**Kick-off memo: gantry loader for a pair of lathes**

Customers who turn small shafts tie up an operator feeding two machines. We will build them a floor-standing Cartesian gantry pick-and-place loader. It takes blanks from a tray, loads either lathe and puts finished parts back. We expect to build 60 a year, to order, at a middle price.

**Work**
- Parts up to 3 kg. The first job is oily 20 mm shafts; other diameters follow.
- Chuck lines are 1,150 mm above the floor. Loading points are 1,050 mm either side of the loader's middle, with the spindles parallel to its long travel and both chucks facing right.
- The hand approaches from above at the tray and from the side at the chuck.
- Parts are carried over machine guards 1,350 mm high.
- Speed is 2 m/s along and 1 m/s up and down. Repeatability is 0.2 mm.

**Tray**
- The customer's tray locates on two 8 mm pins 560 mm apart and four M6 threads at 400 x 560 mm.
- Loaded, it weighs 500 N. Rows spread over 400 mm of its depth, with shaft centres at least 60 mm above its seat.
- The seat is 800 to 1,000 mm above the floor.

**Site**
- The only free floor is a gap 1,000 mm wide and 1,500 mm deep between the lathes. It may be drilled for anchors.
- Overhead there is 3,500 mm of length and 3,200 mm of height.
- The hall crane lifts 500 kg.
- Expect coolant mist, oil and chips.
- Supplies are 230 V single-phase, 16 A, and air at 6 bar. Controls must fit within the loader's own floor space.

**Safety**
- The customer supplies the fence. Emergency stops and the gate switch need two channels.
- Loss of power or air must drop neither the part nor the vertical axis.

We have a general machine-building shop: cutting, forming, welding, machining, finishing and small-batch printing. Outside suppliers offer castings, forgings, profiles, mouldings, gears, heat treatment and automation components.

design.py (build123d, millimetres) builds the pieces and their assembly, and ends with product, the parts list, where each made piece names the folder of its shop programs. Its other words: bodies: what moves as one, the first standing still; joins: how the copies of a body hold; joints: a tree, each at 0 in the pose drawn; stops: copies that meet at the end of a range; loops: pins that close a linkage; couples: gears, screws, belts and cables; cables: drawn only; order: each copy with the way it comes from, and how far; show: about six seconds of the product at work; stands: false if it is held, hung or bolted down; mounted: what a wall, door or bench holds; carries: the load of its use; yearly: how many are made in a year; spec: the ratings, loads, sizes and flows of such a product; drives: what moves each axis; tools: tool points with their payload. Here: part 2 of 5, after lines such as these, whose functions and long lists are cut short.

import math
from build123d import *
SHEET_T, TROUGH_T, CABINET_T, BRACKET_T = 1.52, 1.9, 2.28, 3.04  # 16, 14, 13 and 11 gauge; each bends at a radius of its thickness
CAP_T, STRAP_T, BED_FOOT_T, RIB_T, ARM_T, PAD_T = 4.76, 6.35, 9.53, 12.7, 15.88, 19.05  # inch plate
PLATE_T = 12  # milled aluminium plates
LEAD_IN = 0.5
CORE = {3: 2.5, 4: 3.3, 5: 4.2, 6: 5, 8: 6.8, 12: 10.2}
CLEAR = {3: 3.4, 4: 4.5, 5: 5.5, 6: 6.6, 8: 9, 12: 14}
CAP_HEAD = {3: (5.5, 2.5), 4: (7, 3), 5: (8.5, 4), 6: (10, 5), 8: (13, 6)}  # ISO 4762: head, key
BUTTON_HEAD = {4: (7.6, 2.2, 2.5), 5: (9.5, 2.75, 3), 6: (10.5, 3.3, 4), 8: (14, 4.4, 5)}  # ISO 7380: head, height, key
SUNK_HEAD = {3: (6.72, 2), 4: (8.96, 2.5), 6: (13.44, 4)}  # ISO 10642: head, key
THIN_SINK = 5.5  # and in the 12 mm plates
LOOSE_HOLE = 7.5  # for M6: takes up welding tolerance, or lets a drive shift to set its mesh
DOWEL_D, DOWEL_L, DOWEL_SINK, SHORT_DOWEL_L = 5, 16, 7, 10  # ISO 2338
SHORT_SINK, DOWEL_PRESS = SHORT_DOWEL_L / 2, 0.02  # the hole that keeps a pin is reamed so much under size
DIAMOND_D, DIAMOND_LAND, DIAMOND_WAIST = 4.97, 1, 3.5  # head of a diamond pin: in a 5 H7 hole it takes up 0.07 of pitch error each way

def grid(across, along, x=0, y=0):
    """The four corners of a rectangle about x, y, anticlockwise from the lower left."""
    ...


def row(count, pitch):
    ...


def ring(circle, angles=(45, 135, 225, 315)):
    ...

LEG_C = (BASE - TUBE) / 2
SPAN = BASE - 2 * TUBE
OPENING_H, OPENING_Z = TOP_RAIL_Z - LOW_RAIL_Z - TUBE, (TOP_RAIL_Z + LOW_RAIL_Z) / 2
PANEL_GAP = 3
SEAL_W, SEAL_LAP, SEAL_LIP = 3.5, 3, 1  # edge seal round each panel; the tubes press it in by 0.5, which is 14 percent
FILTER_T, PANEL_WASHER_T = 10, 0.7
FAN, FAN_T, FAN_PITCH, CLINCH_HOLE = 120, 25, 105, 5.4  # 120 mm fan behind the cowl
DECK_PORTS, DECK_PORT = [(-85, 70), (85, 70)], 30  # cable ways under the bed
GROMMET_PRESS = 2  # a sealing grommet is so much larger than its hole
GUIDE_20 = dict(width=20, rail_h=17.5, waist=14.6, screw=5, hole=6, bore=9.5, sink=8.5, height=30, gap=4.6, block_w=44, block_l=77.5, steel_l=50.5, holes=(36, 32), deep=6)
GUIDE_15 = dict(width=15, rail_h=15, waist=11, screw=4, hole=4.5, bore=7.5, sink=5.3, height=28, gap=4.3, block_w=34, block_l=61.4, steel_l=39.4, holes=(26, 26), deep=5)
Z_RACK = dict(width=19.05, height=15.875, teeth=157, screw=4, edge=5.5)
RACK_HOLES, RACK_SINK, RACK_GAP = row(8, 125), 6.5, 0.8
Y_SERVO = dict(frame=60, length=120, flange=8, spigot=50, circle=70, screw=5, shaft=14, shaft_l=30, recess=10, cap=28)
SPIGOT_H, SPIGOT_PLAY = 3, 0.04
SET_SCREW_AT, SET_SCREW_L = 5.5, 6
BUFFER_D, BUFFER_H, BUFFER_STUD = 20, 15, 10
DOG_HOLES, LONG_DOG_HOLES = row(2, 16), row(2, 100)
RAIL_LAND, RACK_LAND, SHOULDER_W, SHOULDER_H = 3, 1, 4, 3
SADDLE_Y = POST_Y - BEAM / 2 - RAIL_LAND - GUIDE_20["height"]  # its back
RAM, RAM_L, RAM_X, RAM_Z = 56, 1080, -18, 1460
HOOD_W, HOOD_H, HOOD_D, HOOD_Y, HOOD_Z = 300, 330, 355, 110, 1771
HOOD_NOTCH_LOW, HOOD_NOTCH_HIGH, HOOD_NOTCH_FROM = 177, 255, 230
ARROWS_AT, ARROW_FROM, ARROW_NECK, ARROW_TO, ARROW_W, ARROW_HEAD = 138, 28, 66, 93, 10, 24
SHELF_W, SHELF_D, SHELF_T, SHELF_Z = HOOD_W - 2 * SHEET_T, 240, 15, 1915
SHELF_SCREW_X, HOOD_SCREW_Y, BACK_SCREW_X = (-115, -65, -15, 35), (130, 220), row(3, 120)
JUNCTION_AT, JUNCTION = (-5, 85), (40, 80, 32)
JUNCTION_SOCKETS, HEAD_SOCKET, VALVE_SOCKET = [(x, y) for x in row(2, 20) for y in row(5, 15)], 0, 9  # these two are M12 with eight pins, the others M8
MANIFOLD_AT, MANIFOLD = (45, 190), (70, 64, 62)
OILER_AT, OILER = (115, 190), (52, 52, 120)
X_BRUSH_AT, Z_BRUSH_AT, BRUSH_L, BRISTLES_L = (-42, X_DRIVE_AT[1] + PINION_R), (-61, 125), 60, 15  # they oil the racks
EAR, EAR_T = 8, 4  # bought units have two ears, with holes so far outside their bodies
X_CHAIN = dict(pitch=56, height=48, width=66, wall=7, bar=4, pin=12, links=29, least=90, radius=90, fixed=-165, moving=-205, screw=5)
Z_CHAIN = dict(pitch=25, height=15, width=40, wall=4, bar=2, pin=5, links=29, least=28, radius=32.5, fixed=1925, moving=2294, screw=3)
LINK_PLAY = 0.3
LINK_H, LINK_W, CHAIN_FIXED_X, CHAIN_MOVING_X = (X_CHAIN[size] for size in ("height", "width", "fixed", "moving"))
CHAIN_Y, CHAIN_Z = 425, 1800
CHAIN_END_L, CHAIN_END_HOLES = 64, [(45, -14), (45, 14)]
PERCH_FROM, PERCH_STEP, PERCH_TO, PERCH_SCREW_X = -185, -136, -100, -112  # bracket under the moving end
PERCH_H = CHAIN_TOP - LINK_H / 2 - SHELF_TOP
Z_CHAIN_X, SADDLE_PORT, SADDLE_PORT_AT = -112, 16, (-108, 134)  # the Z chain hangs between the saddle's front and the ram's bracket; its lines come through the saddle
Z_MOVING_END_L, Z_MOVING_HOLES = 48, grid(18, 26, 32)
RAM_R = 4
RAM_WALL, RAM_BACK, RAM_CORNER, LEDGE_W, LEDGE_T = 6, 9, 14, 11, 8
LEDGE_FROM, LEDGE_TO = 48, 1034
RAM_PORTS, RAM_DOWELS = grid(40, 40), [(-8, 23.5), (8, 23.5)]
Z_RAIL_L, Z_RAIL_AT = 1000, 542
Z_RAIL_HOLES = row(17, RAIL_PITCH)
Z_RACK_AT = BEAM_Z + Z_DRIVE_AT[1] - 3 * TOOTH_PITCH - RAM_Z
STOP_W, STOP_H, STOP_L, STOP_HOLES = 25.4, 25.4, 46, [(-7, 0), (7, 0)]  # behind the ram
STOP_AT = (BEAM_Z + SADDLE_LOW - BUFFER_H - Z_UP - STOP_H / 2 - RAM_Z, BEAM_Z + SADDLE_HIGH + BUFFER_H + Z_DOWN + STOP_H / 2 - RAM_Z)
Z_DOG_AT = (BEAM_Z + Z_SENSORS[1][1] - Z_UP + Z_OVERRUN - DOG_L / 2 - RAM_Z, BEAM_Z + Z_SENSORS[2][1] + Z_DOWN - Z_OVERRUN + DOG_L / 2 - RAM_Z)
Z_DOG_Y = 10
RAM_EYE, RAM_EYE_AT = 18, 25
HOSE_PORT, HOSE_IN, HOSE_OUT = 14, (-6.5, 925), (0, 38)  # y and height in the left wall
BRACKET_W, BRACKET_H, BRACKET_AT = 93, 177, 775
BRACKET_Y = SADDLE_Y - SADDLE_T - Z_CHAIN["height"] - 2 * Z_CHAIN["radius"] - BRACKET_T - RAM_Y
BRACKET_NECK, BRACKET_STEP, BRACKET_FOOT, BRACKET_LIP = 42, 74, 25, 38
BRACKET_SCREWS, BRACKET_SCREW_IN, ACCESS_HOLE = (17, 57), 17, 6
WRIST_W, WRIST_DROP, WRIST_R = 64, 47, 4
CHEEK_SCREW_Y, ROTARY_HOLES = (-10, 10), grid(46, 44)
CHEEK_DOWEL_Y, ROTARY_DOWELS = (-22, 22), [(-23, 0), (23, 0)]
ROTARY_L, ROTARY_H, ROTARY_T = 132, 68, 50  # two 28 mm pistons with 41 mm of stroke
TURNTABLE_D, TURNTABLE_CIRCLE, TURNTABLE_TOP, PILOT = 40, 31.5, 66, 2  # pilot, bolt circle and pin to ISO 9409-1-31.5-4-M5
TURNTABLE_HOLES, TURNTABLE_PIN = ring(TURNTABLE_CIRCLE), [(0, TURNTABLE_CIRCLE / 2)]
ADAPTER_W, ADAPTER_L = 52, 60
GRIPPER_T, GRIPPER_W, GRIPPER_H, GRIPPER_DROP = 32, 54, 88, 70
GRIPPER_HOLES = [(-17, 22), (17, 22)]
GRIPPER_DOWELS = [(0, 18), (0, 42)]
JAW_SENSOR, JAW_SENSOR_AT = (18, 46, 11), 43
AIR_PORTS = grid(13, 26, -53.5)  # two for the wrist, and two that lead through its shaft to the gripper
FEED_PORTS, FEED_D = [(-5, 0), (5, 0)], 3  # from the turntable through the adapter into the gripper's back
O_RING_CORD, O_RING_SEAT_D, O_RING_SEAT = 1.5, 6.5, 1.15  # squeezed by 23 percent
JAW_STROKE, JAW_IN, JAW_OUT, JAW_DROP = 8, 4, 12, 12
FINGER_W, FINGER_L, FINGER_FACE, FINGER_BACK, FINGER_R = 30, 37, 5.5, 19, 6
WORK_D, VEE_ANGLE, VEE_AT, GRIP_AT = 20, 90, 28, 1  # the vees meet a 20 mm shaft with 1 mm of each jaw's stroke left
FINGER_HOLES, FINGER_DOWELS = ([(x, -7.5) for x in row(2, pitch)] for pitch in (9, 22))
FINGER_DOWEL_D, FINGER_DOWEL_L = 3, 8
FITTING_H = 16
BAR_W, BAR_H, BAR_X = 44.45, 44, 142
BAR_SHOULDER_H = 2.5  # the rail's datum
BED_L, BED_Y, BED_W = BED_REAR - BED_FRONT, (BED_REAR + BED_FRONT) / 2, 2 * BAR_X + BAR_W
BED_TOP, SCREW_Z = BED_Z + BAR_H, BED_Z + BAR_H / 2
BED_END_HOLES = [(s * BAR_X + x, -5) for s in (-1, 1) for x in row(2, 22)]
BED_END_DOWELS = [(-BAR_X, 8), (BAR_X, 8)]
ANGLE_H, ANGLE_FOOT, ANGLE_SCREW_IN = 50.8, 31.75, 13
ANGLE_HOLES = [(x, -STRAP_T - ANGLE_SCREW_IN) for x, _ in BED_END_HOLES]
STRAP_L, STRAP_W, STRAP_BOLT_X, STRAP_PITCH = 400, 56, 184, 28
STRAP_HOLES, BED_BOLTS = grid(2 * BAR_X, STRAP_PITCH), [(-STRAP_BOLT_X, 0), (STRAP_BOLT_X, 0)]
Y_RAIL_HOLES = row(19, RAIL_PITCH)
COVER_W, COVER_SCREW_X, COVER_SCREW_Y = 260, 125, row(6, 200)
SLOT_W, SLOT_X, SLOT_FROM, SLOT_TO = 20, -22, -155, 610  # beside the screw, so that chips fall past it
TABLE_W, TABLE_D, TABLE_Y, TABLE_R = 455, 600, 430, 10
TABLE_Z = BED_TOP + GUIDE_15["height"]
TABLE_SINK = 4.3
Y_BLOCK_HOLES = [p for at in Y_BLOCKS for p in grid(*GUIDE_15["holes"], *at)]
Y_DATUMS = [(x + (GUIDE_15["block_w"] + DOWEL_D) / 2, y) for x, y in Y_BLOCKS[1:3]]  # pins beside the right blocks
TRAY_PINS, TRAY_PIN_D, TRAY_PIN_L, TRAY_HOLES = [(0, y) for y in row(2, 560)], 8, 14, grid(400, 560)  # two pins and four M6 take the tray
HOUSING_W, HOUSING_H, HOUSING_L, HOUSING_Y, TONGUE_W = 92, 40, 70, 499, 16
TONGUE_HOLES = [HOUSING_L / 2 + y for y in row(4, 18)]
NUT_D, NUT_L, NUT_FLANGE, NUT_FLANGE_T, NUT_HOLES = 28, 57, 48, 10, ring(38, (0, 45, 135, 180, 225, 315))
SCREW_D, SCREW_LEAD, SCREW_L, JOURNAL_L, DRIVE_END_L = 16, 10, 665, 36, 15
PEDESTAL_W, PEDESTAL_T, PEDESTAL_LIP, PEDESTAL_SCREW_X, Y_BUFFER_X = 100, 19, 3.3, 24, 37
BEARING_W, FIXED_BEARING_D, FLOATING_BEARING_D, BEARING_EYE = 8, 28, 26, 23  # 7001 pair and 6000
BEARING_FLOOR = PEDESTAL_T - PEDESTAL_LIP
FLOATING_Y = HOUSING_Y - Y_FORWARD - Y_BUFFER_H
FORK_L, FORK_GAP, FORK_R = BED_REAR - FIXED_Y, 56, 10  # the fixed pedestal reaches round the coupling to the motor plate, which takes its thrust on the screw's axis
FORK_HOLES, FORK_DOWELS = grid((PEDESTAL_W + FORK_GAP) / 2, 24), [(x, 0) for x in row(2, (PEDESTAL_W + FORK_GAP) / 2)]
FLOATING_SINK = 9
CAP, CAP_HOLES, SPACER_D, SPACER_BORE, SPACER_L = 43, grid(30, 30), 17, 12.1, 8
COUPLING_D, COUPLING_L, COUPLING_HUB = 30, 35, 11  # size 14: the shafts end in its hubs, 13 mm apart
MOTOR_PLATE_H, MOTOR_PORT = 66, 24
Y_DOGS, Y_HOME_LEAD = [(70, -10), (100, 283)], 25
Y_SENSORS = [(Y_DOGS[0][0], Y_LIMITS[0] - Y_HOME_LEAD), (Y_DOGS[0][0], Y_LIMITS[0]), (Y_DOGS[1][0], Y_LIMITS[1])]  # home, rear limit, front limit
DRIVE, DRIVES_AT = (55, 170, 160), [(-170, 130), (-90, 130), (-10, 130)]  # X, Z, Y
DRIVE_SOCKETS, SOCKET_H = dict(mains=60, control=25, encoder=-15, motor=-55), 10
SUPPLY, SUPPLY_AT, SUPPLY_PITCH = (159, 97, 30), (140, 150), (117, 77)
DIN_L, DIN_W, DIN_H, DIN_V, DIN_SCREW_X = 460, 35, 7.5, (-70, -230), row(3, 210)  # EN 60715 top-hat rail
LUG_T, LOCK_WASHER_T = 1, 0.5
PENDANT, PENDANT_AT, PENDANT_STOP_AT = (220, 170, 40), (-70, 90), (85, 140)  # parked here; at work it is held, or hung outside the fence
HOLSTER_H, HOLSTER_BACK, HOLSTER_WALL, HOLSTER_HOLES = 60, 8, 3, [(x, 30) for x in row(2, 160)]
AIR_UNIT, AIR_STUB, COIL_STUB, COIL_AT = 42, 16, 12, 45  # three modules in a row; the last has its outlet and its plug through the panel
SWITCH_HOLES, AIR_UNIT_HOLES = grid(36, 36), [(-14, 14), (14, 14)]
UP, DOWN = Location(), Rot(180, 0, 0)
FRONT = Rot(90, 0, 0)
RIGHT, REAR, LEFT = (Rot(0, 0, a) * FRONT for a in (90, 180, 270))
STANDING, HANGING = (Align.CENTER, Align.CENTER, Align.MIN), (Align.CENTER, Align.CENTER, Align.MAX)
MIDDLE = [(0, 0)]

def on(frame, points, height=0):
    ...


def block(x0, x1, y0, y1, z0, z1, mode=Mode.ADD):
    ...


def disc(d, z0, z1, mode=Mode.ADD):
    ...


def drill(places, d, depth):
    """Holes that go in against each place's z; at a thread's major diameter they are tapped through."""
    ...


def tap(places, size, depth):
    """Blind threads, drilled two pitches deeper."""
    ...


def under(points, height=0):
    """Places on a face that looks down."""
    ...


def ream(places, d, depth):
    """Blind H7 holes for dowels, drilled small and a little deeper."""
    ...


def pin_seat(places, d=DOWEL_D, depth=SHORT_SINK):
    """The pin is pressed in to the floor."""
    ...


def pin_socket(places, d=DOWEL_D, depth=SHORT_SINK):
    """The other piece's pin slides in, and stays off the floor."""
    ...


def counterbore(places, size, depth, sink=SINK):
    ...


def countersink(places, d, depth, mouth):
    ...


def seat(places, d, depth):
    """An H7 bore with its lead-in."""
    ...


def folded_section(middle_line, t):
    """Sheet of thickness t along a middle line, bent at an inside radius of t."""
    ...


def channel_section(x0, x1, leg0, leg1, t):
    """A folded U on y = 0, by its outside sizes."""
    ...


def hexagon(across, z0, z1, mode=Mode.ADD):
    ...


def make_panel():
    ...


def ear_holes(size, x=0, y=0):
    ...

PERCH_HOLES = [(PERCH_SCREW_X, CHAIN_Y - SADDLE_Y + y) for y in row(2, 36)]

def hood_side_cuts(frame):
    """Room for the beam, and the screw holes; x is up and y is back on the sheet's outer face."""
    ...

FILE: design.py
def make_hood():
    """Its front lies on z = 0, with y up; the side at +x is notched for the chain."""
    half, t = HOOD_W / 2, SHEET_T
    with BuildPart() as hood:
        extrude(Plane.XZ * folded_section([(-half, t / 2), (half - t / 2, t / 2), (half - t / 2, HOOD_D)], t), HOOD_H, dir=(0, 1, 0))
        hood_side_cuts(Pos(half, 0) * RIGHT)
        with BuildSketch(Plane.YZ):
            with Locations(((HOOD_NOTCH_LOW + HOOD_NOTCH_HIGH) / 2, HOOD_D)):
                RectangleRounded(HOOD_NOTCH_HIGH - HOOD_NOTCH_LOW, 2 * (HOOD_D - HOOD_NOTCH_FROM), 5)
        extrude(amount=half, mode=Mode.SUBTRACT)
        with BuildSketch():  # four arrows, cut right through
            with Locations((0, ARROWS_AT)):
                Circle(3)
                with PolarLocations(0, 4):
                    side = [(ARROW_FROM, -ARROW_W / 2), (ARROW_NECK, -ARROW_W / 2), (ARROW_NECK, -ARROW_HEAD / 2)]
                    Polygon(*side, (ARROW_TO, 0), *[(x, -y) for x, y in side[::-1]], align=None)
        extrude(amount=t, mode=Mode.SUBTRACT)
    return hood.part


def make_hood_side():
    # The hood is too deep to fold as one U, so its right side is welded on
    with BuildPart() as side:
        block(0, HOOD_H, SHEET_T, HOOD_D, 0, SHEET_T)
        hood_side_cuts(Pos(0, 0, SHEET_T))
    return side.part


def make_hood_back():
    with BuildPart() as back:
        with BuildSketch():
            RectangleRounded(SHELF_W - 1, HOOD_Z + HOOD_H - SHELF_Z, 2, align=(Align.CENTER, Align.MIN))
        extrude(amount=BRACKET_T)
        drill(on(UP, [(x, SHELF_T / 2) for x in BACK_SCREW_X], BRACKET_T), CLEAR[4], BRACKET_T)
    return back.part


def make_chain_bracket():
    """A joggled strip; x = 0 is the chain's moving pin."""
    t, (x0, x1, x2) = BRACKET_T, (x - CHAIN_MOVING_X for x in (PERCH_FROM, PERCH_STEP, PERCH_TO))
    with BuildPart() as bracket:
        extrude(Plane.XZ * folded_section([(x0, PERCH_H - t / 2), (x1, PERCH_H - t / 2), (x1, t / 2), (x2, t / 2)], t), LINK_W / 2, both=True)
        drill(on(Pos(-CHAIN_MOVING_X, SADDLE_Y - CHAIN_Y), PERCH_HOLES, t), CLEAR[5], t)
        drill(on(UP, CHAIN_END_HOLES, PERCH_H), CLEAR[5], t)
    return bracket.part


# ================================================================ ram
def ram_section(stock=0):
    """Stock is left on the back, where the rail seats, and on the shoulder that it lies against."""
    half, rail = RAM / 2, GUIDE_20["width"] / 2
    shoulder = [(rail + SHOULDER_W, half), (rail + SHOULDER_W, half + SHOULDER_H), (rail - stock, half + SHOULDER_H), (rail - stock, half + stock)]
    with BuildSketch(mode=Mode.PRIVATE) as cell:
        with Locations((0, (RAM_WALL - RAM_BACK) / 2)):
            Rectangle(RAM - 2 * RAM_WALL, RAM - RAM_WALL - RAM_BACK)
        with Locations(*grid(RAM, RAM)):
            Rectangle(2 * RAM_CORNER, 2 * RAM_CORNER, mode=Mode.SUBTRACT)
        fillet(cell.vertices(), 0.5)
    with BuildSketch(mode=Mode.PRIVATE) as section:
        Polygon((-half, -half), (half, -half), (half, half), *shoulder, (-half - LEDGE_W, half + stock), (-half - LEDGE_W, half - LEDGE_T), (-half, half - LEDGE_T), align=None)
        fillet(section.vertices().group_by(Axis.Y)[0], RAM_R)
        add(cell.sketch, mode=Mode.SUBTRACT)
        with Locations(*RAM_PORTS):
            Circle(CORE[6] / 2, mode=Mode.SUBTRACT)
    return section.sketch


def make_ram():
    half = RAM / 2
    with BuildPart() as ram:
        extrude(ram_section(), RAM_L)
        for z0, z1 in ((0, LEDGE_FROM), (LEDGE_TO, RAM_L)):  # ledge and shoulder are only as long as the rack
            block(-half - LEDGE_W, -half, half - LEDGE_T, half, z0, z1, Mode.SUBTRACT)
            block(0, half, half, half + SHOULDER_H, z0, z1, Mode.SUBTRACT)
        drill(on(REAR, [(0, Z_RAIL_AT + z) for z in Z_RAIL_HOLES] + [(x, z) for z in STOP_AT for x, _ in STOP_HOLES], half), 5, RAM_BACK)
        drill(on(REAR, [(half + Z_RACK["edge"], Z_RACK_AT + z) for z in RACK_HOLES], half), 4, LEDGE_T)
        drill(on(RIGHT, [(Z_DOG_Y, z + h) for z in Z_DOG_AT for h in DOG_HOLES], half), 4, RAM_WALL)
        drill(on(LEFT, [(-BRACKET_Y - BRACKET_SCREW_IN, BRACKET_AT + z) for z in BRACKET_SCREWS], half), 5, RAM_WALL)
        countersink(on(LEFT, [(-y, z) for y, z in (HOSE_IN, HOSE_OUT)], half), HOSE_PORT, RAM_WALL, HOSE_PORT + 2)
        drill(on(FRONT, [(0, RAM_EYE_AT)], half), RAM_EYE, RAM_WALL)
        drill(on(DOWN, RAM_PORTS), 6, 17)
        ream(under(RAM_DOWELS), DOWEL_D, DOWEL_L - DOWEL_SINK + 1)
    return ram.part


def make_ram_stop():
    with BuildPart() as stop:
        Box(STOP_W, STOP_H, STOP_L, align=STANDING)
        drill(on(UP, STOP_HOLES, STOP_L), CLEAR[5], STOP_L)
    return stop.part


def make_ram_bracket():
    """Its face lies on z = 0; the short flange at x = 0 is screwed to the ram."""
    t = BRACKET_T
    screws = [(y, BRACKET_SCREW_IN) for y in BRACKET_SCREWS]
    with BuildPart() as bracket:
        extrude(Plane.XZ * channel_section(0, BRACKET_W, BRACKET_FOOT, BRACKET_LIP, t), BRACKET_H, dir=(0, 1, 0))
        with BuildSketch():
            with Locations((0, BRACKET_H)):
                RectangleRounded(2 * BRACKET_NECK, 2 * (BRACKET_H - BRACKET_STEP), 8)
        extrude(amount=BRACKET_FOOT, mode=Mode.SUBTRACT)
        drill(on(RIGHT, screws, t), CLEAR[5], t)
        drill(on(RIGHT, screws, BRACKET_W), ACCESS_HOLE, t)  # for the hexagon key
        drill(on(UP, [(RAM_X - RAM / 2 - Z_CHAIN_X + x, Z_CHAIN["moving"] + z - RAM_Z - BRACKET_AT) for z, x in Z_MOVING_HOLES], t), 3, t)
    return bracket.part


# ================================================================ wrist and gripper
CHEEK_SCREWS, CHEEK_DOWELS = ([((RAM + PLATE_T) / 2, y) for y in ys] for ys in (CHEEK_SCREW_Y, CHEEK_DOWEL_Y))


def make_wrist_flange():
    t = PLATE_T
    with BuildPart() as flange:
        with BuildSketch():
            with Locations((-WRIST_W / 2, 0)):
                RectangleRounded((WRIST_W + RAM) / 2 + t, WRIST_W, WRIST_R, align=(Align.MIN, Align.CENTER))
        extrude(amount=t)
        counterbore(on(DOWN, RAM_PORTS), 6, t)
        ream(on(UP, RAM_DOWELS[:1], t), DOWEL_D, DOWEL_SINK)
        drill(on(UP, CHEEK_SCREWS, t), CLEAR[5], t)
        pin_seat(on(UP, RAM_DOWELS[1:], t) + under(CHEEK_DOWELS))
    return flange.part


def make_wrist_cheek():
    """The origin lies on the wrist's axis."""
    t, half = PLATE_T, WRIST_DROP - PLATE_T
    with BuildPart() as cheek:
        with BuildSketch() as outline:
            Rectangle(WRIST_W, 2 * half)
            fillet(outline.vertices().group_by(Axis.Y)[0], WRIST_R)
        extrude(amount=t)
        counterbore(on(UP, ROTARY_HOLES, t), 5, t, THIN_SINK)
        tap(on(REAR, [(y, t / 2) for y in CHEEK_SCREW_Y], half), 5, 15)
        pin_socket(on(REAR, [(y, t / 2) for y in CHEEK_DOWEL_Y], half))
        pin_seat(under(ROTARY_DOWELS))
    return cheek.part


O_RING_SEATS = on(DOWN, FEED_PORTS, -PILOT) + on(UP, FEED_PORTS, PLATE_T)


def make_gripper_adapter():
    t = PLATE_T
    with BuildPart() as adapter:
        with BuildSketch() as outline:
            Rectangle(ADAPTER_W, ADAPTER_L, align=(Align.CENTER, Align.MAX))
            fillet(outline.vertices().group_by(Axis.Y)[0], WRIST_R)
            Circle(ADAPTER_W / 2)
        extrude(amount=t)
        seat(on(DOWN, MIDDLE), TURNTABLE_D, PILOT)
        counterbore(on(UP, TURNTABLE_HOLES, t), 5, t, THIN_SINK)
        drill(on(Pos(0, -GRIPPER_DROP), GRIPPER_HOLES, t), 5, t)
        pin_seat(under(TURNTABLE_PIN, PILOT) + on(Pos(0, -GRIPPER_DROP), GRIPPER_DOWELS, t))
        drill(on(UP, FEED_PORTS, t), FEED_D, t)
        drill(O_RING_SEATS, O_RING_SEAT_D, O_RING_SEAT)
    return adapter.part


def make_finger():
    """x is the distance from the gripper's middle, y the height from its underside."""
    half = math.radians(VEE_ANGLE / 2)
    apex = WORK_D / 2 / math.sin(half) - GRIP_AT
    mouth = (apex - FINGER_FACE) * math.tan(half)
    knee, vee = (JAW_OUT, -JAW_DROP - 4), (apex, -VEE_AT)
    with BuildPart() as finger:
        with BuildSketch() as outline:
            Polygon((FINGER_BACK, -2), (JAW_OUT, -2), knee, (FINGER_FACE, knee[1] - 3.5), (FINGER_FACE, mouth - VEE_AT), vee, (FINGER_FACE, -mouth - VEE_AT),
                    (FINGER_FACE, -FINGER_L), (FINGER_BACK - 4, -FINGER_L), (FINGER_BACK, 4 - FINGER_L), align=None)
            fillet([outline.vertices().sort_by_distance(p)[0] for p in (knee, vee)], FINGER_R)
        extrude(amount=FINGER_W)
        drill(on(RIGHT, [(y, FINGER_W / 2 + x) for x, y in FINGER_HOLES], FINGER_BACK), CLEAR[4], FINGER_BACK - JAW_OUT)
        pin_socket(on(LEFT, [(-y, FINGER_W / 2 + x) for x, y in FINGER_DOWELS], -JAW_OUT), FINGER_DOWEL_D, FINGER_DOWEL_L / 2)
    return finger.part


# ================================================================ bed and table
STRAP_Y = (-LEG_C, LEG_C)
TIE_Y = FLOATING_Y - PEDESTAL_T / 2
PEDESTAL_HOLES = [(-PEDESTAL_SCREW_X, 0), (PEDESTAL_SCREW_X, 0)]


def make_bed_bar():
    """Along y; tapped for the cover on both edges, so that one bar serves left and right."""
    with BuildPart() as bar:
        Box(BAR_W, BED_L, BAR_H, align=STANDING)
        block(GUIDE_15["width"] / 2, GUIDE_15["width"] / 2 + SHOULDER_W, -BED_L / 2, BED_L / 2, BAR_H, BAR_H + BAR_SHOULDER_H)
        tap(on(UP, [(0, y) for y in Y_RAIL_HOLES], BAR_H), 4, 12)
        tap(on(UP, [(s * (BAR_X - COVER_SCREW_X), y) for s in (-1, 1) for y in COVER_SCREW_Y], BAR_H), 3, 8.5)
        tap(on(DOWN, [(0, BED_Y - y + h) for y in (*STRAP_Y, TIE_Y) for h in row(2, STRAP_PITCH)]), 6, 16)
        ends = [(x + BAR_X, BAR_H / 2 + z) for x, z in BED_END_HOLES[:2]]
        tap(on(REAR, ends, BED_L / 2), 6, 17)
        pin_socket(on(REAR, [(0, BAR_H / 2 + BED_END_DOWELS[0][1])], BED_L / 2))
        tap(on(DOWN, [(x, BED_L / 2 - ANGLE_SCREW_IN) for x, _ in ends]), 6, 16)
    return bar.part


def strap(length, t):
    with BuildPart() as plate:
        with BuildSketch():
            RectangleRounded(length, STRAP_W, 4)
        extrude(amount=t)
        countersink(on(DOWN, STRAP_HOLES), CLEAR[6], t, SUNK_HEAD[6][0])
    return plate.part


def make_bed_foot():
    with BuildPart() as foot:
        add(strap(STRAP_L, BED_FOOT_T))
        drill(on(DOWN, BED_BOLTS), LOOSE_HOLE, BED_FOOT_T)
    return foot.part


def make_bed_tie():
    with BuildPart() as tie:
        add(strap(2 * BAR_X + 30, STRAP_T))
        drill(on(DOWN, PEDESTAL_HOLES), 6, STRAP_T)
    return tie.part


def make_bed_end():
    t = STRAP_T
    with BuildPart() as angle:
        with BuildSketch(Plane.YZ):
            Polygon((0, 0), (ANGLE_FOOT, 0), (ANGLE_FOOT, t), (t, t), (t, ANGLE_H), (0, ANGLE_H), align=None)
        extrude(amount=BED_W / 2, both=True)
        countersink(on(DOWN, ANGLE_HOLES), CLEAR[6], t, SUNK_HEAD[6][0])
    return angle.part


def make_motor_plate():
    t = PLATE_T
    with BuildPart() as plate:
        with BuildSketch():
            RectangleRounded(BED_W, MOTOR_PLATE_H, 2)
        extrude(amount=t)
        counterbore(on(UP, BED_END_HOLES + FORK_HOLES, t), 6, t)
        pin_seat(under(BED_END_DOWELS + FORK_DOWELS))
        seat(on(UP, MIDDLE, t), Y_SERVO["spigot"], t)
        drill(on(UP, ring(Y_SERVO["circle"]), t), 5, t)
        drill(on(UP, [(-DECK_PORTS[0][0], 0)], t), MOTOR_PORT, t)
    return plate.part


PEDESTAL_TOP = BAR_H / 2 - 1
PEDESTAL_SCREWS = on(REAR, [(x, PEDESTAL_T / 2) for x, _ in PEDESTAL_HOLES], PEDESTAL_TOP)


def pedestal(length):
    """The origin lies on the screw's axis, in the face toward the nut."""
    with BuildPart() as body:
        block(-PEDESTAL_W / 2, PEDESTAL_W / 2, -BAR_H / 2, PEDESTAL_TOP, 0, length)
        tap(under([(Y_BUFFER_X, 0)]), 6, BUFFER_STUD + 2)
    return body.part


def make_fixed_pedestal():
    with BuildPart() as body:
        add(pedestal(FORK_L))
        with BuildSketch(Plane.XZ):
            with Locations((0, FORK_L)):
                RectangleRounded(FORK_GAP, 2 * (FORK_L - PEDESTAL_T), FORK_R)
        extrude(amount=BAR_H, both=True, mode=Mode.SUBTRACT)
        drill(under(MIDDLE), BEARING_EYE, PEDESTAL_T)
        seat(under(MIDDLE), FIXED_BEARING_D, BEARING_FLOOR)
        tap(under(CAP_HOLES), 4, 9)
        tap(on(UP, FORK_HOLES, FORK_L), 6, 17)
        pin_socket(on(UP, FORK_DOWELS, FORK_L))
    return body.part


def make_floating_pedestal():
    with BuildPart() as body:
        add(pedestal(PEDESTAL_T))
        counterbore(PEDESTAL_SCREWS, 6, BAR_H, FLOATING_SINK)
        seat(on(DOWN, MIDDLE), FLOATING_BEARING_D, PEDESTAL_T)
    return body.part


def make_bearing_cap():
    with BuildPart() as cap:
        with BuildSketch():
            RectangleRounded(CAP, CAP, 6)
            Circle(BEARING_EYE / 2, mode=Mode.SUBTRACT)
        extrude(amount=CAP_T)
        drill(on(UP, CAP_HOLES, CAP_T), CLEAR[4], CAP_T)
    return cap.part


def make_bearing_spacer():
    with BuildPart() as spacer:
        disc(SPACER_D, 0, SPACER_L)
        disc(SPACER_BORE, 0, SPACER_L, Mode.SUBTRACT)
    return spacer.part


def make_nut_housing():
    """The screw's axis is z; the nut's flange seats on the upper face, and the tongue rises along y to the table."""
    top = TABLE_Z - SCREW_Z
    with BuildPart() as housing:
        Box(HOUSING_W, HOUSING_H, HOUSING_L, align=STANDING)
        block(SLOT_X - TONGUE_W / 2, SLOT_X + TONGUE_W / 2, 0, top, 0, HOUSING_L)
        seat(on(UP, MIDDLE, HOUSING_L), NUT_D, HOUSING_L)
        tap(on(UP, NUT_HOLES, HOUSING_L), 5, 12)
        tap(on(REAR, [(-SLOT_X, z) for z in TONGUE_HOLES], top), 5, 12)
    return housing.part


COVER_HOLES = [(s * COVER_SCREW_X, y) for s in (-1, 1) for y in COVER_SCREW_Y]


def make_bed_cover():
    with BuildPart() as cover:
        with BuildSketch():
            RectangleRounded(COVER_W, BED_L - 1, 2)
            with Locations((SLOT_X, (SLOT_FROM + SLOT_TO) / 2 - BED_Y)):
                SlotOverall(SLOT_TO - SLOT_FROM, SLOT_W, rotation=90, mode=Mode.SUBTRACT)
        extrude(amount=BRACKET_T)
        countersink(on(UP, COVER_HOLES, BRACKET_T), CLEAR[3], BRACKET_T, SUNK_HEAD[3][0])
        drill(on(Pos(0, -BED_Y), Y_SENSORS, BRACKET_T), 8.5, BRACKET_T)
    return cover.part


TABLE_TONGUE_HOLES = [(SLOT_X, HOUSING_Y + y - TABLE_Y) for y in TONGUE_HOLES]


def make_table():
    t = PLATE_T
    with BuildPart() as table:
        with BuildSketch():
            RectangleRounded(TABLE_W, TABLE_D, TABLE_R)
        extrude(amount=t)
        counterbore(on(UP, Y_BLOCK_HOLES, t), 4, t, TABLE_SINK)
        counterbore(on(UP, TABLE_TONGUE_HOLES, t), 5, t, THIN_SINK)
        tap(under([(x, y + h) for x, y in Y_DOGS for h in DOG_HOLES]), 4, 8.5)
        drill(on(UP, TRAY_HOLES, t), 6, t)
        pin_seat(on(UP, TRAY_PINS, t), TRAY_PIN_D, DOWEL_SINK)
        pin_seat(under(Y_DATUMS), depth=DOWEL_SINK)
    return table.part


# ================================================================ bought: fasteners
def shank(size, length):
    point = min(0.12 * size, 0.6)
    disc(size, point - length, 0)
    with Locations((0, 0, -length)):
        Cone(size / 2 - point, size / 2, point, align=STANDING)


def make_cap_screw(size, length):
    head, key = CAP_HEAD[size]
    with BuildPart() as screw:
        disc(head, 0, size)
        chamfer(screw.edges().sort_by(Axis.Z)[-1], size / 10)
        shank(size, length)
        hexagon(key, 0.45 * size, size, Mode.SUBTRACT)
    return screw.part


def make_button_screw(size, length):
    head, high, key = BUTTON_HEAD[size]
    with BuildPart() as screw:
        with BuildSketch(Plane.XZ):
            with BuildLine():
                Polyline((0.65 * key, high), (0, high), (0, 0), (head / 2, 0), (head / 2, 0.15 * high))
                RadiusArc((head / 2, 0.15 * high), (0.65 * key, high), -0.55 * head)
            make_face()
        revolve(axis=Axis.Z)
        shank(size, length)
        hexagon(key, 0.4 * high, high, Mode.SUBTRACT)
    return screw.part


def make_countersunk_screw(size, length):
    head, key = SUNK_HEAD[size]
    with BuildPart() as screw:
        Cone(size / 2, head / 2, (head - size) / 2, align=HANGING)
        shank(size, length)
        hexagon(key, -0.43 * size, 0, Mode.SUBTRACT)
    return screw.part


def make_set_screw():
    with BuildPart() as screw:
        shank(5, SET_SCREW_L)
        hexagon(2.5, -2.3, 0, Mode.SUBTRACT)
    return screw.part


def make_post_bolt():
    with BuildPart() as bolt:
        hexagon(18, 0, 7.5)
        shank(12, 35)
    return bolt.part


def make_nut(size, across, high):
    with BuildPart() as nut:
        hexagon(across, 0, high)
        disc(size, 0, high, Mode.SUBTRACT)
    return nut.part


def make_nylon_insert_nut():
    with BuildPart() as nut:
        hexagon(8, 0, 4.7)
        disc(7.2, 0, 6.2)
        disc(5, 0, 6.2, Mode.SUBTRACT)
    return nut.part


def make_ring(bore, outside, width):
    """A washer, or one ring of a bearing."""
    with BuildPart() as part:
        disc(outside, 0, width)
        disc(bore, 0, width, Mode.SUBTRACT)
    return part.part


def make_circlip():
    with BuildPart() as clip:  # DIN 471, 10 x 1
        add(make_ring(9.6, 13.2, 1))
        block(0, 7, -0.8, 0.8, 0, 1, Mode.SUBTRACT)
    return clip.part


def make_clinch_nut():
    with BuildPart() as nut:
        disc(7.9, 0, 2)
        disc(CLINCH_HOLE, -0.9, 0)
        disc(4, -0.9, 2, Mode.SUBTRACT)
    return nut.part


def make_slot_nut():
    side = [(4.35, -6.4), (6.75, -4), (6.75, 0), (3.9, 0), (3.9, 1.2)]
    with BuildPart() as nut:
        with BuildSketch(Plane.YZ.offset(-8)):
            Polygon(*side, *[(-y, z) for y, z in side[::-1]], align=None)
        extrude(amount=22)
        disc(8, -7, 2, Mode.SUBTRACT)
    return nut.part


def make_dowel(d, length):
    with BuildPart() as pin:
        disc(d, 0, length)
        chamfer(pin.edges().filter_by(GeomType.CIRCLE), d / 10)
    return pin.part


def make_diamond_pin():
    """Its round shank is pressed in; its head is relieved along x, toward the round dowel of the pair, and bears on two lands at y."""
    edge = math.sqrt(DIAMOND_D ** 2 - DIAMOND_LAND ** 2) / 2
    with BuildPart() as pin:
        disc(DOWEL_D, -SHORT_SINK, 0)
        disc(DIAMOND_D, 0, SHORT_SINK)
        ends = pin.edges().filter_by(GeomType.CIRCLE).sort_by(Axis.Z)
        chamfer([ends[0], ends[-1]], LEAD_IN)
        with BuildSketch():
            Rectangle(DOWEL_D + 1, DOWEL_D + 1)
            side = [(DIAMOND_LAND / 2, -edge), (DIAMOND_WAIST / 2, 0), (DIAMOND_LAND / 2, edge), (0, DOWEL_D)]
            Polygon(*side, *[(-x, -y) for x, y in side], align=None, mode=Mode.SUBTRACT)
        extrude(amount=SHORT_SINK, mode=Mode.SUBTRACT)
    return pin.part


def make_key(key, key_l, **_):
    with BuildPart() as part:
        with BuildSketch(Plane.YZ):
            SlotOverall(key_l, key, rotation=90)
        extrude(amount=key)
    return part.part


def make_buffer(height):
    with BuildPart() as buffer:
        disc(BUFFER_D, 2, height)
        fillet(buffer.edges().sort_by(Axis.Z)[-1], 3)
    return buffer.part


def make_buffer_stud():
    with BuildPart() as stud:
        disc(BUFFER_D, 0, 2)
        shank(6, BUFFER_STUD)
    return stud.part


def make_grommet(hole, wall, ways=()):
    """A closed plug that grips each cable in a hole of its own."""
    with BuildPart() as grommet:
        disc(hole + GROMMET_PRESS, -wall, 0)
        disc(hole + 6, 0, 2)
        disc(hole + 6, -wall - 2, -wall)
        for x, y, d in ways:
            drill([Pos(x, y, 2)], d, wall + 4)
    return grommet.part


def make_panel_seal():
    """It presses outward against the tubes, so the panel needs only its corner screws."""
    w, h = SPAN - 2 * PANEL_GAP, OPENING_H - 2 * PANEL_GAP
    with BuildPart() as seal:
        with BuildSketch():
            RectangleRounded(w + 2 * SEAL_W, h + 2 * SEAL_W, 2)
            RectangleRounded(w - 2 * SEAL_LAP, h - 2 * SEAL_LAP, 2, mode=Mode.SUBTRACT)
        extrude(amount=CABINET_T + SEAL_LIP)
        add(make_panel(), mode=Mode.SUBTRACT)
    return seal.part


# ================================================================ bought: guides and drives
def rail_section(guide, play=0):
    w, n, h = guide["width"] / 2 + play, guide["waist"] / 2 + play, guide["rail_h"]
    side = [(w, -play), (w, 0.45 * h), (n, 0.58 * h), (n, 0.68 * h), (w, 0.8 * h), (w, 0.95 * h + play), (w - 0.05 * h, h + play)]
    with BuildSketch(Plane.YZ, mode=Mode.PRIVATE) as section:
        Polygon(*side, *[(-y, z) for y, z in side[::-1]], align=None)
    return section.sketch


def make_rail(guide, length, holes):
    with BuildPart() as rail:
        extrude(rail_section(guide), length / 2, both=True)
        places = on(UP, [(x, 0) for x in holes], guide["rail_h"])
        drill(places, guide["hole"], guide["rail_h"])
        drill(places, guide["bore"], guide["sink"])
    return rail.part


def make_guide_block(guide):
    high = guide["height"] - guide["gap"]
    with BuildPart() as body:
        with Locations((0, 0, guide["gap"])):
            Box(guide["steel_l"], guide["block_w"], high, align=STANDING)
            Box(guide["block_l"], 0.97 * guide["block_w"], 0.95 * high, align=STANDING)  # end caps with wipers
        extrude(rail_section(guide, 0.15), guide["block_l"], both=True, mode=Mode.SUBTRACT)
        drill(on(UP, grid(*guide["holes"]), guide["height"]), guide["screw"], guide["deep"])
    return body.part


def servo_sockets(servo):
    """Mouths of the power and the encoder socket, which face +y."""
    return [(0, servo["frame"] / 2 + SOCKET_H, z - servo["length"]) for z in (servo["cap"] + 18, servo["cap"] / 2)]

def make_servo(servo):
    """Flange on z = 0, shaft toward +z; stator housing with recessed corners, encoder cap and two sockets."""
    frame, length, neck = servo["frame"], servo["length"], servo["cap"] - servo["length"]
    with BuildPart() as case:
        with BuildSketch():
            RectangleRounded(frame, frame, 4)
        extrude(amount=neck)
        with BuildSketch(Plane.XY.offset(-servo["flange"])):
            with Locations(*grid(frame, frame)):
                RectangleRounded(2 * servo["recess"], 2 * servo["recess"], 4)
        extrude(amount=neck, mode=Mode.SUBTRACT)
        with BuildSketch(Plane.XY.offset(neck)) as cap:
            Rectangle(frame - 2, frame - 2)
            chamfer(cap.vertices(), servo["recess"] + 9)
        extrude(amount=-servo["cap"])
        chamfer(case.faces().sort_by(Axis.Z)[0].edges(), 3)
        disc(servo["spigot"] - SPIGOT_PLAY, 0, SPIGOT_H)
        for _, y, z in servo_sockets(servo):
            block(-10, 10, 0, y, z - 8, z + 8)
        disc(frame / 2 + 1, neck + 10, -14, Mode.SUBTRACT)  # stator bore
        disc(servo["shaft"] + 0.1, neck - 8, SPIGOT_H, Mode.SUBTRACT)
        disc(frame / 2, neck - 14, neck - 8, Mode.SUBTRACT)  # room of the encoder's disc
        drill(on(UP, ring(servo["circle"])), CLEAR[servo["screw"]], servo["flange"])
    return case.part


def make_servo_rotor(servo):
    neck = servo["cap"] - servo["length"]
    with BuildPart() as rotor:
        disc(servo["shaft"], neck - 10, servo["shaft_l"])
        chamfer(rotor.edges().sort_by(Axis.Z)[-1], LEAD_IN)
        disc(servo["frame"] / 2, neck + 10.3, -14.3)  # magnets
        disc(servo["frame"] / 2 - 4, neck - 12, neck - 10)  # encoder disc
    return rotor.part


def make_reducer(unit):
    """Output face on z = 0; the motor's flange lies at the far end."""
    servo, length = unit["servo"], unit["length"]
    with BuildPart() as housing:
        disc(servo["frame"], -unit["barrel"], 0)
        disc(unit["spigot"] - SPIGOT_PLAY, 0, SPIGOT_H)
        with BuildSketch(Plane.XY.offset(-length)):
            RectangleRounded(servo["frame"], servo["frame"], 4)
        extrude(amount=length - unit["barrel"])
        disc(unit["shaft"] + 5.1, -20, SPIGOT_H, Mode.SUBTRACT)
        disc(0.7 * servo["frame"], 5 - unit["barrel"], -20, Mode.SUBTRACT)  # ring gear
        disc(servo["shaft"] + 14.1, -length, 5 - unit["barrel"], Mode.SUBTRACT)
        seat(on(DOWN, MIDDLE, length), servo["spigot"], SPIGOT_H + 1)
        drill(on(UP, ring(unit["circle"])), unit["screw"], 14)
        drill(on(DOWN, ring(servo["circle"]), length), servo["screw"], 14)
    return housing.part


def key_place(unit):
    return Pos(unit["shaft"] / 2 - unit["key_sink"], 0, unit["key_at"])


def make_reducer_output(unit):
    with BuildPart() as output:
        disc(unit["shaft"], 0, unit["shaft_l"])
        chamfer(output.edges().sort_by(Axis.Z)[-1], LEAD_IN)
        disc(unit["shaft"] + 5, -21, unit["shoulder"])
        disc(0.7 * unit["servo"]["frame"] - 1, 5.3 - unit["barrel"], -20.3)  # planet carrier
        add(key_place(unit) * make_key(**unit), mode=Mode.SUBTRACT)
    return output.part


def make_reducer_input(unit):
    """The sun wheel's clamping hub, which takes the motor's shaft."""
    servo, length = unit["servo"], unit["length"]
    with BuildPart() as hub:
        disc(servo["shaft"] + 14, 6 - length, 4.8 - unit["barrel"])
        seat(on(DOWN, MIDDLE, length - 6), servo["shaft"], servo["shaft_l"] - 5)
    return hub.part


def make_ball_screw():
    with BuildPart() as screw:
        disc(SCREW_D, 0, SCREW_L)
        chamfer(screw.edges().filter_by(GeomType.CIRCLE), 0.8)
        disc(12, -JOURNAL_L, 0)  # its end is threaded M12 x 1
        disc(10, -JOURNAL_L - DRIVE_END_L, SCREW_L + BEARING_W + 3)
        ends = screw.edges().filter_by(GeomType.CIRCLE).sort_by(Axis.Z)
        chamfer([ends[0], ends[-1]], LEAD_IN)
        add(Pos(0, 0, SCREW_L + BEARING_W) * make_ring(9.6, 12, 1.1), mode=Mode.SUBTRACT)  # circlip groove
    return screw.part


def make_ball_nut():
    with BuildPart() as nut:
        disc(NUT_FLANGE, 0, NUT_FLANGE_T)
        Box(NUT_FLANGE, HOUSING_H, NUT_FLANGE_T, align=STANDING, mode=Mode.INTERSECT)
        disc(NUT_D - 0.02, NUT_FLANGE_T - NUT_L, 0)
        chamfer(nut.edges().sort_by(Axis.Z)[0], 0.8)
        drill(on(UP, MIDDLE, NUT_FLANGE_T), SCREW_D, NUT_L)
        drill(on(UP, NUT_HOLES, NUT_FLANGE_T), CLEAR[5], NUT_FLANGE_T)
    return nut.part


def make_coupling():
    with BuildPart() as coupling:
        disc(COUPLING_D, 0, COUPLING_L)
        add(Pos(0, 0, COUPLING_L / 2 - 5) * make_ring(COUPLING_D - 2, COUPLING_D, 10), mode=Mode.SUBTRACT)  # the spider
        seat(on(DOWN, MIDDLE), 10, COUPLING_HUB + 1)
        seat(on(UP, MIDDLE, COUPLING_L), Y_SERVO["shaft"], COUPLING_HUB + 1)
    return coupling.part


# ================================================================ bought: energy chains
def chain_cheeks(chain, length, eye=None, pin=None):
    """Both side plates between two round ends: an outer lap with an eye at one x, an inner lap with a pin at another."""
    high, half, wall = chain["height"], chain["width"] / 2, chain["wall"]
    inner, lap = Plane.XZ.offset(half - wall), (wall - LINK_PLAY) / 2
    with BuildPart() as cheeks:
        with BuildSketch(inner):
            with Locations((length / 2, 0)):
                SlotCenterToCenter(length, high)
        extrude(amount=wall)
        if eye is not None:
            drill(on(REAR, [(-eye, 0)], wall - half), high + 4, wall - lap)
            drill(on(FRONT, [(eye, 0)], half), chain["pin"] + LINK_PLAY, wall)
        if pin is not None:
            with BuildSketch(inner.offset(lap)):
                with Locations((pin, 0)):
                    Circle(high / 2 + 2)
                    Circle(chain["pin"] / 2, mode=Mode.SUBTRACT)
            extrude(amount=wall, mode=Mode.SUBTRACT)
        mirror(about=Plane.XZ)
    return cheeks.part


def make_chain_link(chain):
    """From its eye at the origin to its pin; +z is the outside of the bend."""
    pitch, bar, inside, rim = chain["pitch"], chain["bar"], chain["width"] - 2 * chain["wall"], (chain["height"] - chain["bar"]) / 2
    with BuildPart() as link:
        add(chain_cheeks(chain, pitch, eye=0, pin=pitch))
        with Locations((pitch / 2, 0, -rim), (pitch / 2, 0, rim)):
            Box(pitch // 3, inside, bar)
        with Locations((pitch / 2, 0, rim)):  # lid
            Box(pitch - 3, inside - 2 * LINK_PLAY, bar)
    return link.part


def make_chain_end(chain, length, holes, **joint):
    """The fixed end has a pin, the moving end an eye."""
    top, half, wall = chain["height"] / 2, chain["width"] / 2, chain["wall"]
    with BuildPart() as end:
        add(chain_cheeks(chain, length - top, **joint))
        block(top + 6, length, -half, half, -top, top)
        block(0, length, wall - half, half - wall, chain["bar"] - top, top, Mode.SUBTRACT)
        drill(on(UP, holes), CLEAR[chain["screw"]], top)
    return end.part


def make_cable_clamp():
    with BuildPart() as clamp:
        block(CHAIN_END_L, CHAIN_END_L + 10, -LINK_W / 2, LINK_W / 2, -LINK_H / 2, LINK_H / 4)
        Box(3 * CHAIN_END_L, LINK_W - 2 * X_CHAIN["wall"], 8, mode=Mode.SUBTRACT)
    return clamp.part


# ================================================================ bought: air parts
def make_rotary_body():
    """Twin pistons along x turn a pinion on z; the ports are toward -x, the shock absorbers that set its stops at +x."""
    with BuildPart() as body:
        Box(ROTARY_L, ROTARY_H, ROTARY_T, align=STANDING)
        chamfer(body.edges().filter_by(Axis.X), 3)
        with Locations(*[(0, s * ROTARY_H / 2, ROTARY_T / 2 + z) for s in (-1, 1) for z in row(2, 16)]):  # switch grooves
            Box(ROTARY_L - 16, 6, 4, mode=Mode.SUBTRACT)
        with Locations(*on(RIGHT, [(y, ROTARY_T / 2) for y in row(2, ROTARY_H / 2)], ROTARY_L / 2)):
            Cylinder(10, 4, align=STANDING)
            Cylinder(7, 8, align=STANDING)
        disc(TURNTABLE_D + 6, ROTARY_T, ROTARY_T + 3)
        disc(24.1, 6, ROTARY_T + 3, Mode.SUBTRACT)
        drill(on(DOWN, ROTARY_HOLES), 5, 12)
        pin_socket(under(ROTARY_DOWELS))
        drill(on(UP, AIR_PORTS, ROTARY_T), 5, 6)
    return body.part


def make_rotary_table():
    with BuildPart() as table:
        disc(TURNTABLE_D - SPIGOT_PLAY, ROTARY_T + 3.3, TURNTABLE_TOP)
        disc(24, 6.3, TURNTABLE_TOP)
        drill(on(UP, TURNTABLE_HOLES, TURNTABLE_TOP), 5, 9)
        pin_socket(on(UP, TURNTABLE_PIN, TURNTABLE_TOP))
        drill(on(UP, FEED_PORTS, TURNTABLE_TOP), FEED_D, 5)
    return table.part


def make_gripper_body():
    """Its underside lies on z = 0; the jaws run along y in a T-slot."""
    with BuildPart() as body:
        Box(GRIPPER_T, GRIPPER_W, GRIPPER_H, align=STANDING)
        with Locations(*[(0, s * GRIPPER_W / 2, 32) for s in (-1, 1)]):  # the cylinder is narrower than the guide
            Box(GRIPPER_T, 10, GRIPPER_H, align=STANDING, mode=Mode.SUBTRACT)
            Box(4, 16, GRIPPER_H, align=STANDING, mode=Mode.SUBTRACT)  # switch grooves
        Box(12.1, GRIPPER_W, 4, align=STANDING, mode=Mode.SUBTRACT)
        block(-9.05, 9.05, -GRIPPER_W / 2, GRIPPER_W / 2, 3.95, 10.05, Mode.SUBTRACT)
        drill(on(LEFT, GRIPPER_HOLES, GRIPPER_T / 2), CLEAR[5], GRIPPER_T)
        pin_socket(on(RIGHT, GRIPPER_DOWELS, GRIPPER_T / 2))
        drill(on(Pos(0, 0, GRIPPER_DROP) * RIGHT, FEED_PORTS, GRIPPER_T / 2), FEED_D, 5)
    return body.part


def make_gripper_jaw():
    with BuildPart() as jaw:
        block(-9, 9, 8, 21, 4, 10)
        block(0.4, 9, -7, 8, 4.6, 10)  # its rack lies beside the other jaw's
        block(-6, 6, JAW_IN, 21, -1, 3.8)
        block(-6, 6, 8, 21, 0, 4)
        block(-FINGER_W / 2, FINGER_W / 2, JAW_IN, JAW_OUT, -JAW_DROP, -0.5)
        drill(on(REAR, FINGER_HOLES, JAW_OUT), 4, JAW_OUT - JAW_IN)
        ream(on(REAR, FINGER_DOWELS, JAW_OUT), FINGER_DOWEL_D, FINGER_DOWEL_L / 2)  # the pins slide in, and the finger shuts them in
    return jaw.part


def make_jaw_sensor():
    with BuildPart() as sensor:
        Box(*JAW_SENSOR, align=STANDING)
        chamfer(sensor.faces().sort_by(Axis.Z)[-1].edges(), 1.5)
    return sensor.part


def make_o_ring():
    with BuildPart() as seal:
        Torus((FEED_D + O_RING_CORD) / 2, O_RING_CORD / 2)
    return seal.part


def make_air_fitting():
    with BuildPart() as fitting:
        hexagon(10, 0, 4)
        disc(9.8, 4, FITTING_H - 2)
        disc(8, 4, FITTING_H)
        shank(5, 4)
        disc(2.5, -4, 2, Mode.SUBTRACT)
        disc(4.2, 2, FITTING_H, Mode.SUBTRACT)
    return fitting.part


def air_module():
    """The body of one module, with its back on z = 0; the air comes in at +x."""
    Box(AIR_UNIT, AIR_UNIT, AIR_UNIT, align=STANDING)
    drill(under(AIR_UNIT_HOLES), 4, 10)


def make_shut_off_valve():
    with BuildPart() as unit:
        air_module()
        disc(30, AIR_UNIT, AIR_UNIT + 6)
        block(-19, 19, -4, 4, AIR_UNIT + 6, AIR_UNIT + 22)  # handle
        drill(on(FRONT, [(10, AIR_UNIT + 14)], 4), 7, 8)  # for a padlock
        drill(on(RIGHT, [(0, AIR_UNIT / 2)], AIR_UNIT / 2), 11.4, 10)  # G1/4 inlet
    return unit.part


def make_regulator():
    with BuildPart() as unit:
        air_module()
        with Locations(Pos(0, 0, 22) * FRONT):
            Cylinder(17, 95, align=STANDING)  # filter bowl
            Cylinder(14, 55, align=HANGING)  # knob
        disc(36, AIR_UNIT, AIR_UNIT + 12)  # gauge
    return unit.part


def make_dump_valve():
    with BuildPart() as unit:
        air_module()
        block(-18, 18, AIR_UNIT / 2, COIL_AT + 20, 0, 34)  # two pilot coils and the pressure switch
        with Locations(Pos(0, 0, 22) * FRONT):
            Cylinder(10, 65, align=STANDING)  # silencer
        with Locations((0, COIL_AT, 0)):
            Cylinder(COIL_STUB / 2, 16, align=HANGING)
        disc(AIR_STUB, -16, 0)
        drill(on(DOWN, MIDDLE, 16), 8.2, 14)
    return unit.part


# ================================================================ bought: electrics
def ears(size):
    """The foot of a unit, with a hole in each ear."""
    Box(size[0], size[1] + 4 * EAR, EAR_T, align=STANDING)
    drill(on(UP, ear_holes(size), EAR_T), CLEAR[4], EAR_T)


def make_valve_manifold():
    w, d, h = MANIFOLD
    with BuildPart() as unit:
        ears(MANIFOLD)
        Box(w, d, 24, align=STANDING)
        with Locations(*[(0, y, 0) for y in row(2, d / 2 + 4)]):  # wrist valve and gripper valve
            Box(w, d / 2 - 4, h, align=STANDING)
    return unit.part


def make_junction_box():
    with BuildPart() as unit:
        ears(JUNCTION)
        Box(*JUNCTION, align=STANDING)
        for k, (x, y) in enumerate(JUNCTION_SOCKETS):
            with Locations((x, y, JUNCTION[2])):
                Cylinder(7.5 if k in (HEAD_SOCKET, VALVE_SOCKET) else 5, 4, align=STANDING)
    return unit.part


def make_oiler():
    with BuildPart() as unit:
        ears(OILER)
        Box(OILER[0], OILER[1], 45, align=STANDING)
        disc(OILER[0] - 4, 45, OILER[2] - 8)
        disc(24, 45, OILER[2])
    return unit.part


def make_oil_brush():
    """Its tip lies on z = 0, and the oil tube plugs in at the top."""
    with BuildPart() as brush:
        disc(6, 0, BRISTLES_L)
        disc(8, BRISTLES_L, BRUSH_L)
        disc(4, BRISTLES_L + 2, BRUSH_L, Mode.SUBTRACT)
    return brush.part


def make_sensor(length):
    """Its face lies on z = 0, and the lead leaves at the top."""
    with BuildPart() as sensor:
        disc(8, 0, length)
        chamfer(sensor.edges().filter_by(GeomType.CIRCLE), LEAD_IN)
    return sensor.part


def make_servo_drive():
    w, h, deep = DRIVE
    with BuildPart() as unit:
        ears(DRIVE)
        Box(w, h, deep, align=STANDING)
        with Locations(*[(w / 2, 0, 60 + z) for z in row(8, 11)]):  # heat sink
            Box(24, h, 7, mode=Mode.SUBTRACT)
        with Locations(*[(0, y, deep) for y in DRIVE_SOCKETS.values()]):
            Box(18, 26, SOCKET_H, align=STANDING)
    return unit.part


def make_power_supply():
    w, h, deep = SUPPLY
    with BuildPart() as unit:
        Box(w, h, deep, align=STANDING)
        block(w / 2 - 17, w / 2, -h / 2, h / 2, 18, deep, Mode.SUBTRACT)  # terminals
        drill(on(DOWN, grid(*SUPPLY_PITCH)), 3, 3.5)
    return unit.part


def make_din_rail():
    side = [(13.5, 0), (13.5, DIN_H - 1), (DIN_W / 2, DIN_H - 1), (DIN_W / 2, DIN_H), (12.5, DIN_H), (12.5, 1)]
    with BuildPart() as rail:
        with BuildSketch(Plane.YZ):
            Polygon(*side, *[(-y, z) for y, z in side[::-1]], align=None)
        extrude(amount=DIN_L / 2, both=True)
        drill(on(UP, [(x, 0) for x in DIN_SCREW_X], 1), CLEAR[4], 1)
    return rail.part


def make_din_unit(size, poles):
    """A case whose clip grips the rail's lips, below z = 0, with a row of terminals above and below."""
    w, h, deep = size
    with BuildPart() as unit:
        block(-w / 2, w / 2, -h / 2, h / 2, -4, deep)
        block(-w / 2, w / 2, -DIN_W / 2, DIN_W / 2, -1, 0, Mode.SUBTRACT)
        block(-w / 2, w / 2, 1.5 - DIN_W / 2, DIN_W / 2 - 1.5, -4, 0, Mode.SUBTRACT)
        drill(on(UP, [(x, s * (h / 2 - 8)) for x in row(poles, w / poles) for s in (-1, 1)], deep), 5, 2)
    return unit.part


def make_earth_lug():
    with BuildPart() as lug:
        disc(9, 0, LUG_T)
        block(-16, 0, -2.5, 2.5, 0, LUG_T)
        block(-16, -8, -2.5, 2.5, 0, 5)
        disc(4.3, 0, LUG_T, Mode.SUBTRACT)
    return lug.part


def make_fan():
    with BuildPart() as fan:
        with BuildSketch():
            RectangleRounded(FAN, FAN, 6)
            Circle(FAN / 2 - 2.2, mode=Mode.SUBTRACT)
            Circle(21)
        extrude(amount=FAN_T)
        with PolarLocations(39, 4):  # struts
            Box(40, 5, 3.4, align=STANDING)
        with Locations((0, 0, 14)):
            with PolarLocations(36, 7):  # blades
                Box(38, 24, 1.5, rotation=(40, 0, 0))
        drill(on(UP, grid(FAN_PITCH, FAN_PITCH), FAN_T), 4.3, FAN_T)
    return fan.part


def make_air_filter():
    with BuildPart() as cassette:
        with BuildSketch():
            RectangleRounded(FAN + 4, FAN + 4, 6)
        extrude(amount=FILTER_T)
        drill(on(UP, MIDDLE, FILTER_T) + under(MIDDLE), FAN - 4, 2)  # the mat lies between these
        drill(on(UP, grid(FAN_PITCH, FAN_PITCH), FILTER_T), CLEAR[4], FILTER_T)
    return cassette.part


def make_pendant():
    """It stands on y = 0, with its back on z = 0."""
    w, h, t = PENDANT
    with BuildPart() as unit:
        with BuildSketch():
            RectangleRounded(w, h, 15, align=(Align.CENTER, Align.MIN))
        extrude(amount=t)
        fillet(unit.faces().sort_by(Axis.Z)[-1].edges(), 5)
        block(-96, 58, 68, 154, t - 1, t, Mode.SUBTRACT)  # screen
        with Locations(*[(PENDANT_STOP_AT[0], y, t) for y in (76, 102)]):  # reset button and mode key
            Cylinder(9, 6, align=STANDING)
        block(-w / 2 - 6, -w / 2, 80, 140, 10, 28)  # enabling switch
    return unit.part


def make_pendant_stop():
    with BuildPart() as button:
        disc(30, 8, 18)
        fillet(button.edges().sort_by(Axis.Z)[-1], 5)
        disc(18, 0, 8)
    return button.part


def make_holster():
    w, front = PENDANT[0] / 2 + 0.5, HOLSTER_BACK + PENDANT[2] + 0.5
    with BuildPart() as holster:
        block(-w - HOLSTER_WALL, w + HOLSTER_WALL, -HOLSTER_WALL, HOLSTER_H, 0, front + HOLSTER_WALL)
        block(-w, w, 0, HOLSTER_H, HOLSTER_BACK, front, Mode.SUBTRACT)
        block(-15, 15, -HOLSTER_WALL, HOLSTER_H, HOLSTER_BACK, front + HOLSTER_WALL, Mode.SUBTRACT)  # for the cable
        drill(under(HOLSTER_HOLES), 4, HOLSTER_BACK)
    return holster.part


def make_stop_button():
    with BuildPart() as button:
        disc(40, 22, 39)
        fillet(button.edges().sort_by(Axis.Z)[-1], 8)
        disc(29.5, 0, 11)
        disc(22, -13, 22)
    return button.part


def make_stop_contacts():
    with BuildPart() as contacts:
        disc(29, 0, 14)
        block(-10, 10, -19, 19, 14, 45)
        disc(22, 0, 13, Mode.SUBTRACT)
    return contacts.part


def make_main_switch():
    with BuildPart() as switch:
        Box(43, 43, 30, align=STANDING)
        drill(on(DOWN, SWITCH_HOLES), 4, 12)
    return switch.part


def make_switch_knob():
    with BuildPart() as knob:
        Box(48, 48, 5, align=STANDING)
        disc(29, 5, 11)
        block(-4, 4, -17, 17, 11, 25)
        disc(8, -CABINET_T, 0)
        drill(on(UP, SWITCH_HOLES, 5), CLEAR[4], 5)
    return knob.part


def make_cell_socket():
    with BuildPart() as socket:
        disc(20, 0, 4)
        disc(16, -15, 0)
        add(Pos(0, 0, -5) * make_ring(8.4, 12, 9), mode=Mode.SUBTRACT)
    return socket.part


def make_gland():
    with BuildPart() as gland:
        disc(24, 6, 27)
        fillet(gland.edges().sort_by(Axis.Z)[-1], 5)
        hexagon(25, 0, 6)
        disc(20, -9, 0)
        disc(10, -9, 27, Mode.SUBTRACT)
    return gland.part


# ================================================================ places
def chain_pins(chain, travel):
    """x and z of each pin in the chain's own frame, with its axis at travel: from the fixed end toward -x, round the bend and back."""
    pitch, radius, fixed, moving = chain["pitch"], chain["radius"], chain["fixed"], chain["moving"] + travel

    def laid(bend):
        def point(s):
            past = s - (fixed - bend)
            a = min(max(past / radius, 0), math.pi)
            return bend - min(past, 0) - radius * math.sin(a) + max(past - math.pi * radius, 0), radius * (1 - math.cos(a))

        s, pins = 0, [point(0)]
        for _ in range(chain["links"]):
            s += pitch
            for _ in range(4):
                s += pitch - math.dist(point(s), pins[-1])
            pins.append(point(s))
        return pins

    bend = (fixed + moving + math.pi * radius - chain["links"] * pitch) / 2
    for _ in range(4):
        bend += (moving - laid(bend)[-1][0]) / 2
    return laid(bend)


def headings(pins):
    """Each link's angle from +x toward +z."""
    return [math.degrees(math.atan2(abs(b[1] - a[1]), b[0] - a[0])) for a, b in zip(pins, pins[1:])]


def chain_links(frame, chain):
    pins = chain_pins(chain, 0)
    return [frame * Pos(x, 0, z) * Rot(0, -a, 0) for (x, z), a in zip(pins, headings(pins))]


def each(frames, points, height=0):
    return [place for frame in frames for place in on(frame, points, height)]


def lifted(places, height, turn=UP):
    return [place * Pos(0, 0, height) * turn for place in places]


def rail_screws(frames, guide, holes):
    return each(frames, [(x, 0) for x in holes], guide["rail_h"] - guide["sink"])


def rack_screws(frames, size):
    return each([frame * REAR for frame in frames], [(x, size["edge"]) for x in RACK_HOLES], size["width"] - RACK_SINK)


def drive_places(axis, frame, unit, wheel):
    """Reducer, servo and pinion about the reducer's output face."""
    servo, hub = frame * Pos(0, 0, -unit["length"]), frame * Pos(0, 0, unit["shoulder"] + wheel["length"]) * DOWN
    key_top = unit["shaft"] / 2 - unit["key_sink"] + unit["key"]
    return {f"{axis} reducer": [frame], f"{axis} reducer output": [frame], f"{axis} reducer input": [frame], f"{axis} key": [frame * key_place(unit)],
            f"{axis} servo": [servo], f"{axis} servo rotor": [servo], f"{axis} servo screw": on(servo * DOWN, ring(unit["servo"]["circle"]), unit["servo"]["flange"]),
            f"{axis} pinion": [hub], f"{axis} set screw": on(hub * RIGHT, [(0, wheel["face"] + SET_SCREW_AT)], key_top + SET_SCREW_L)}
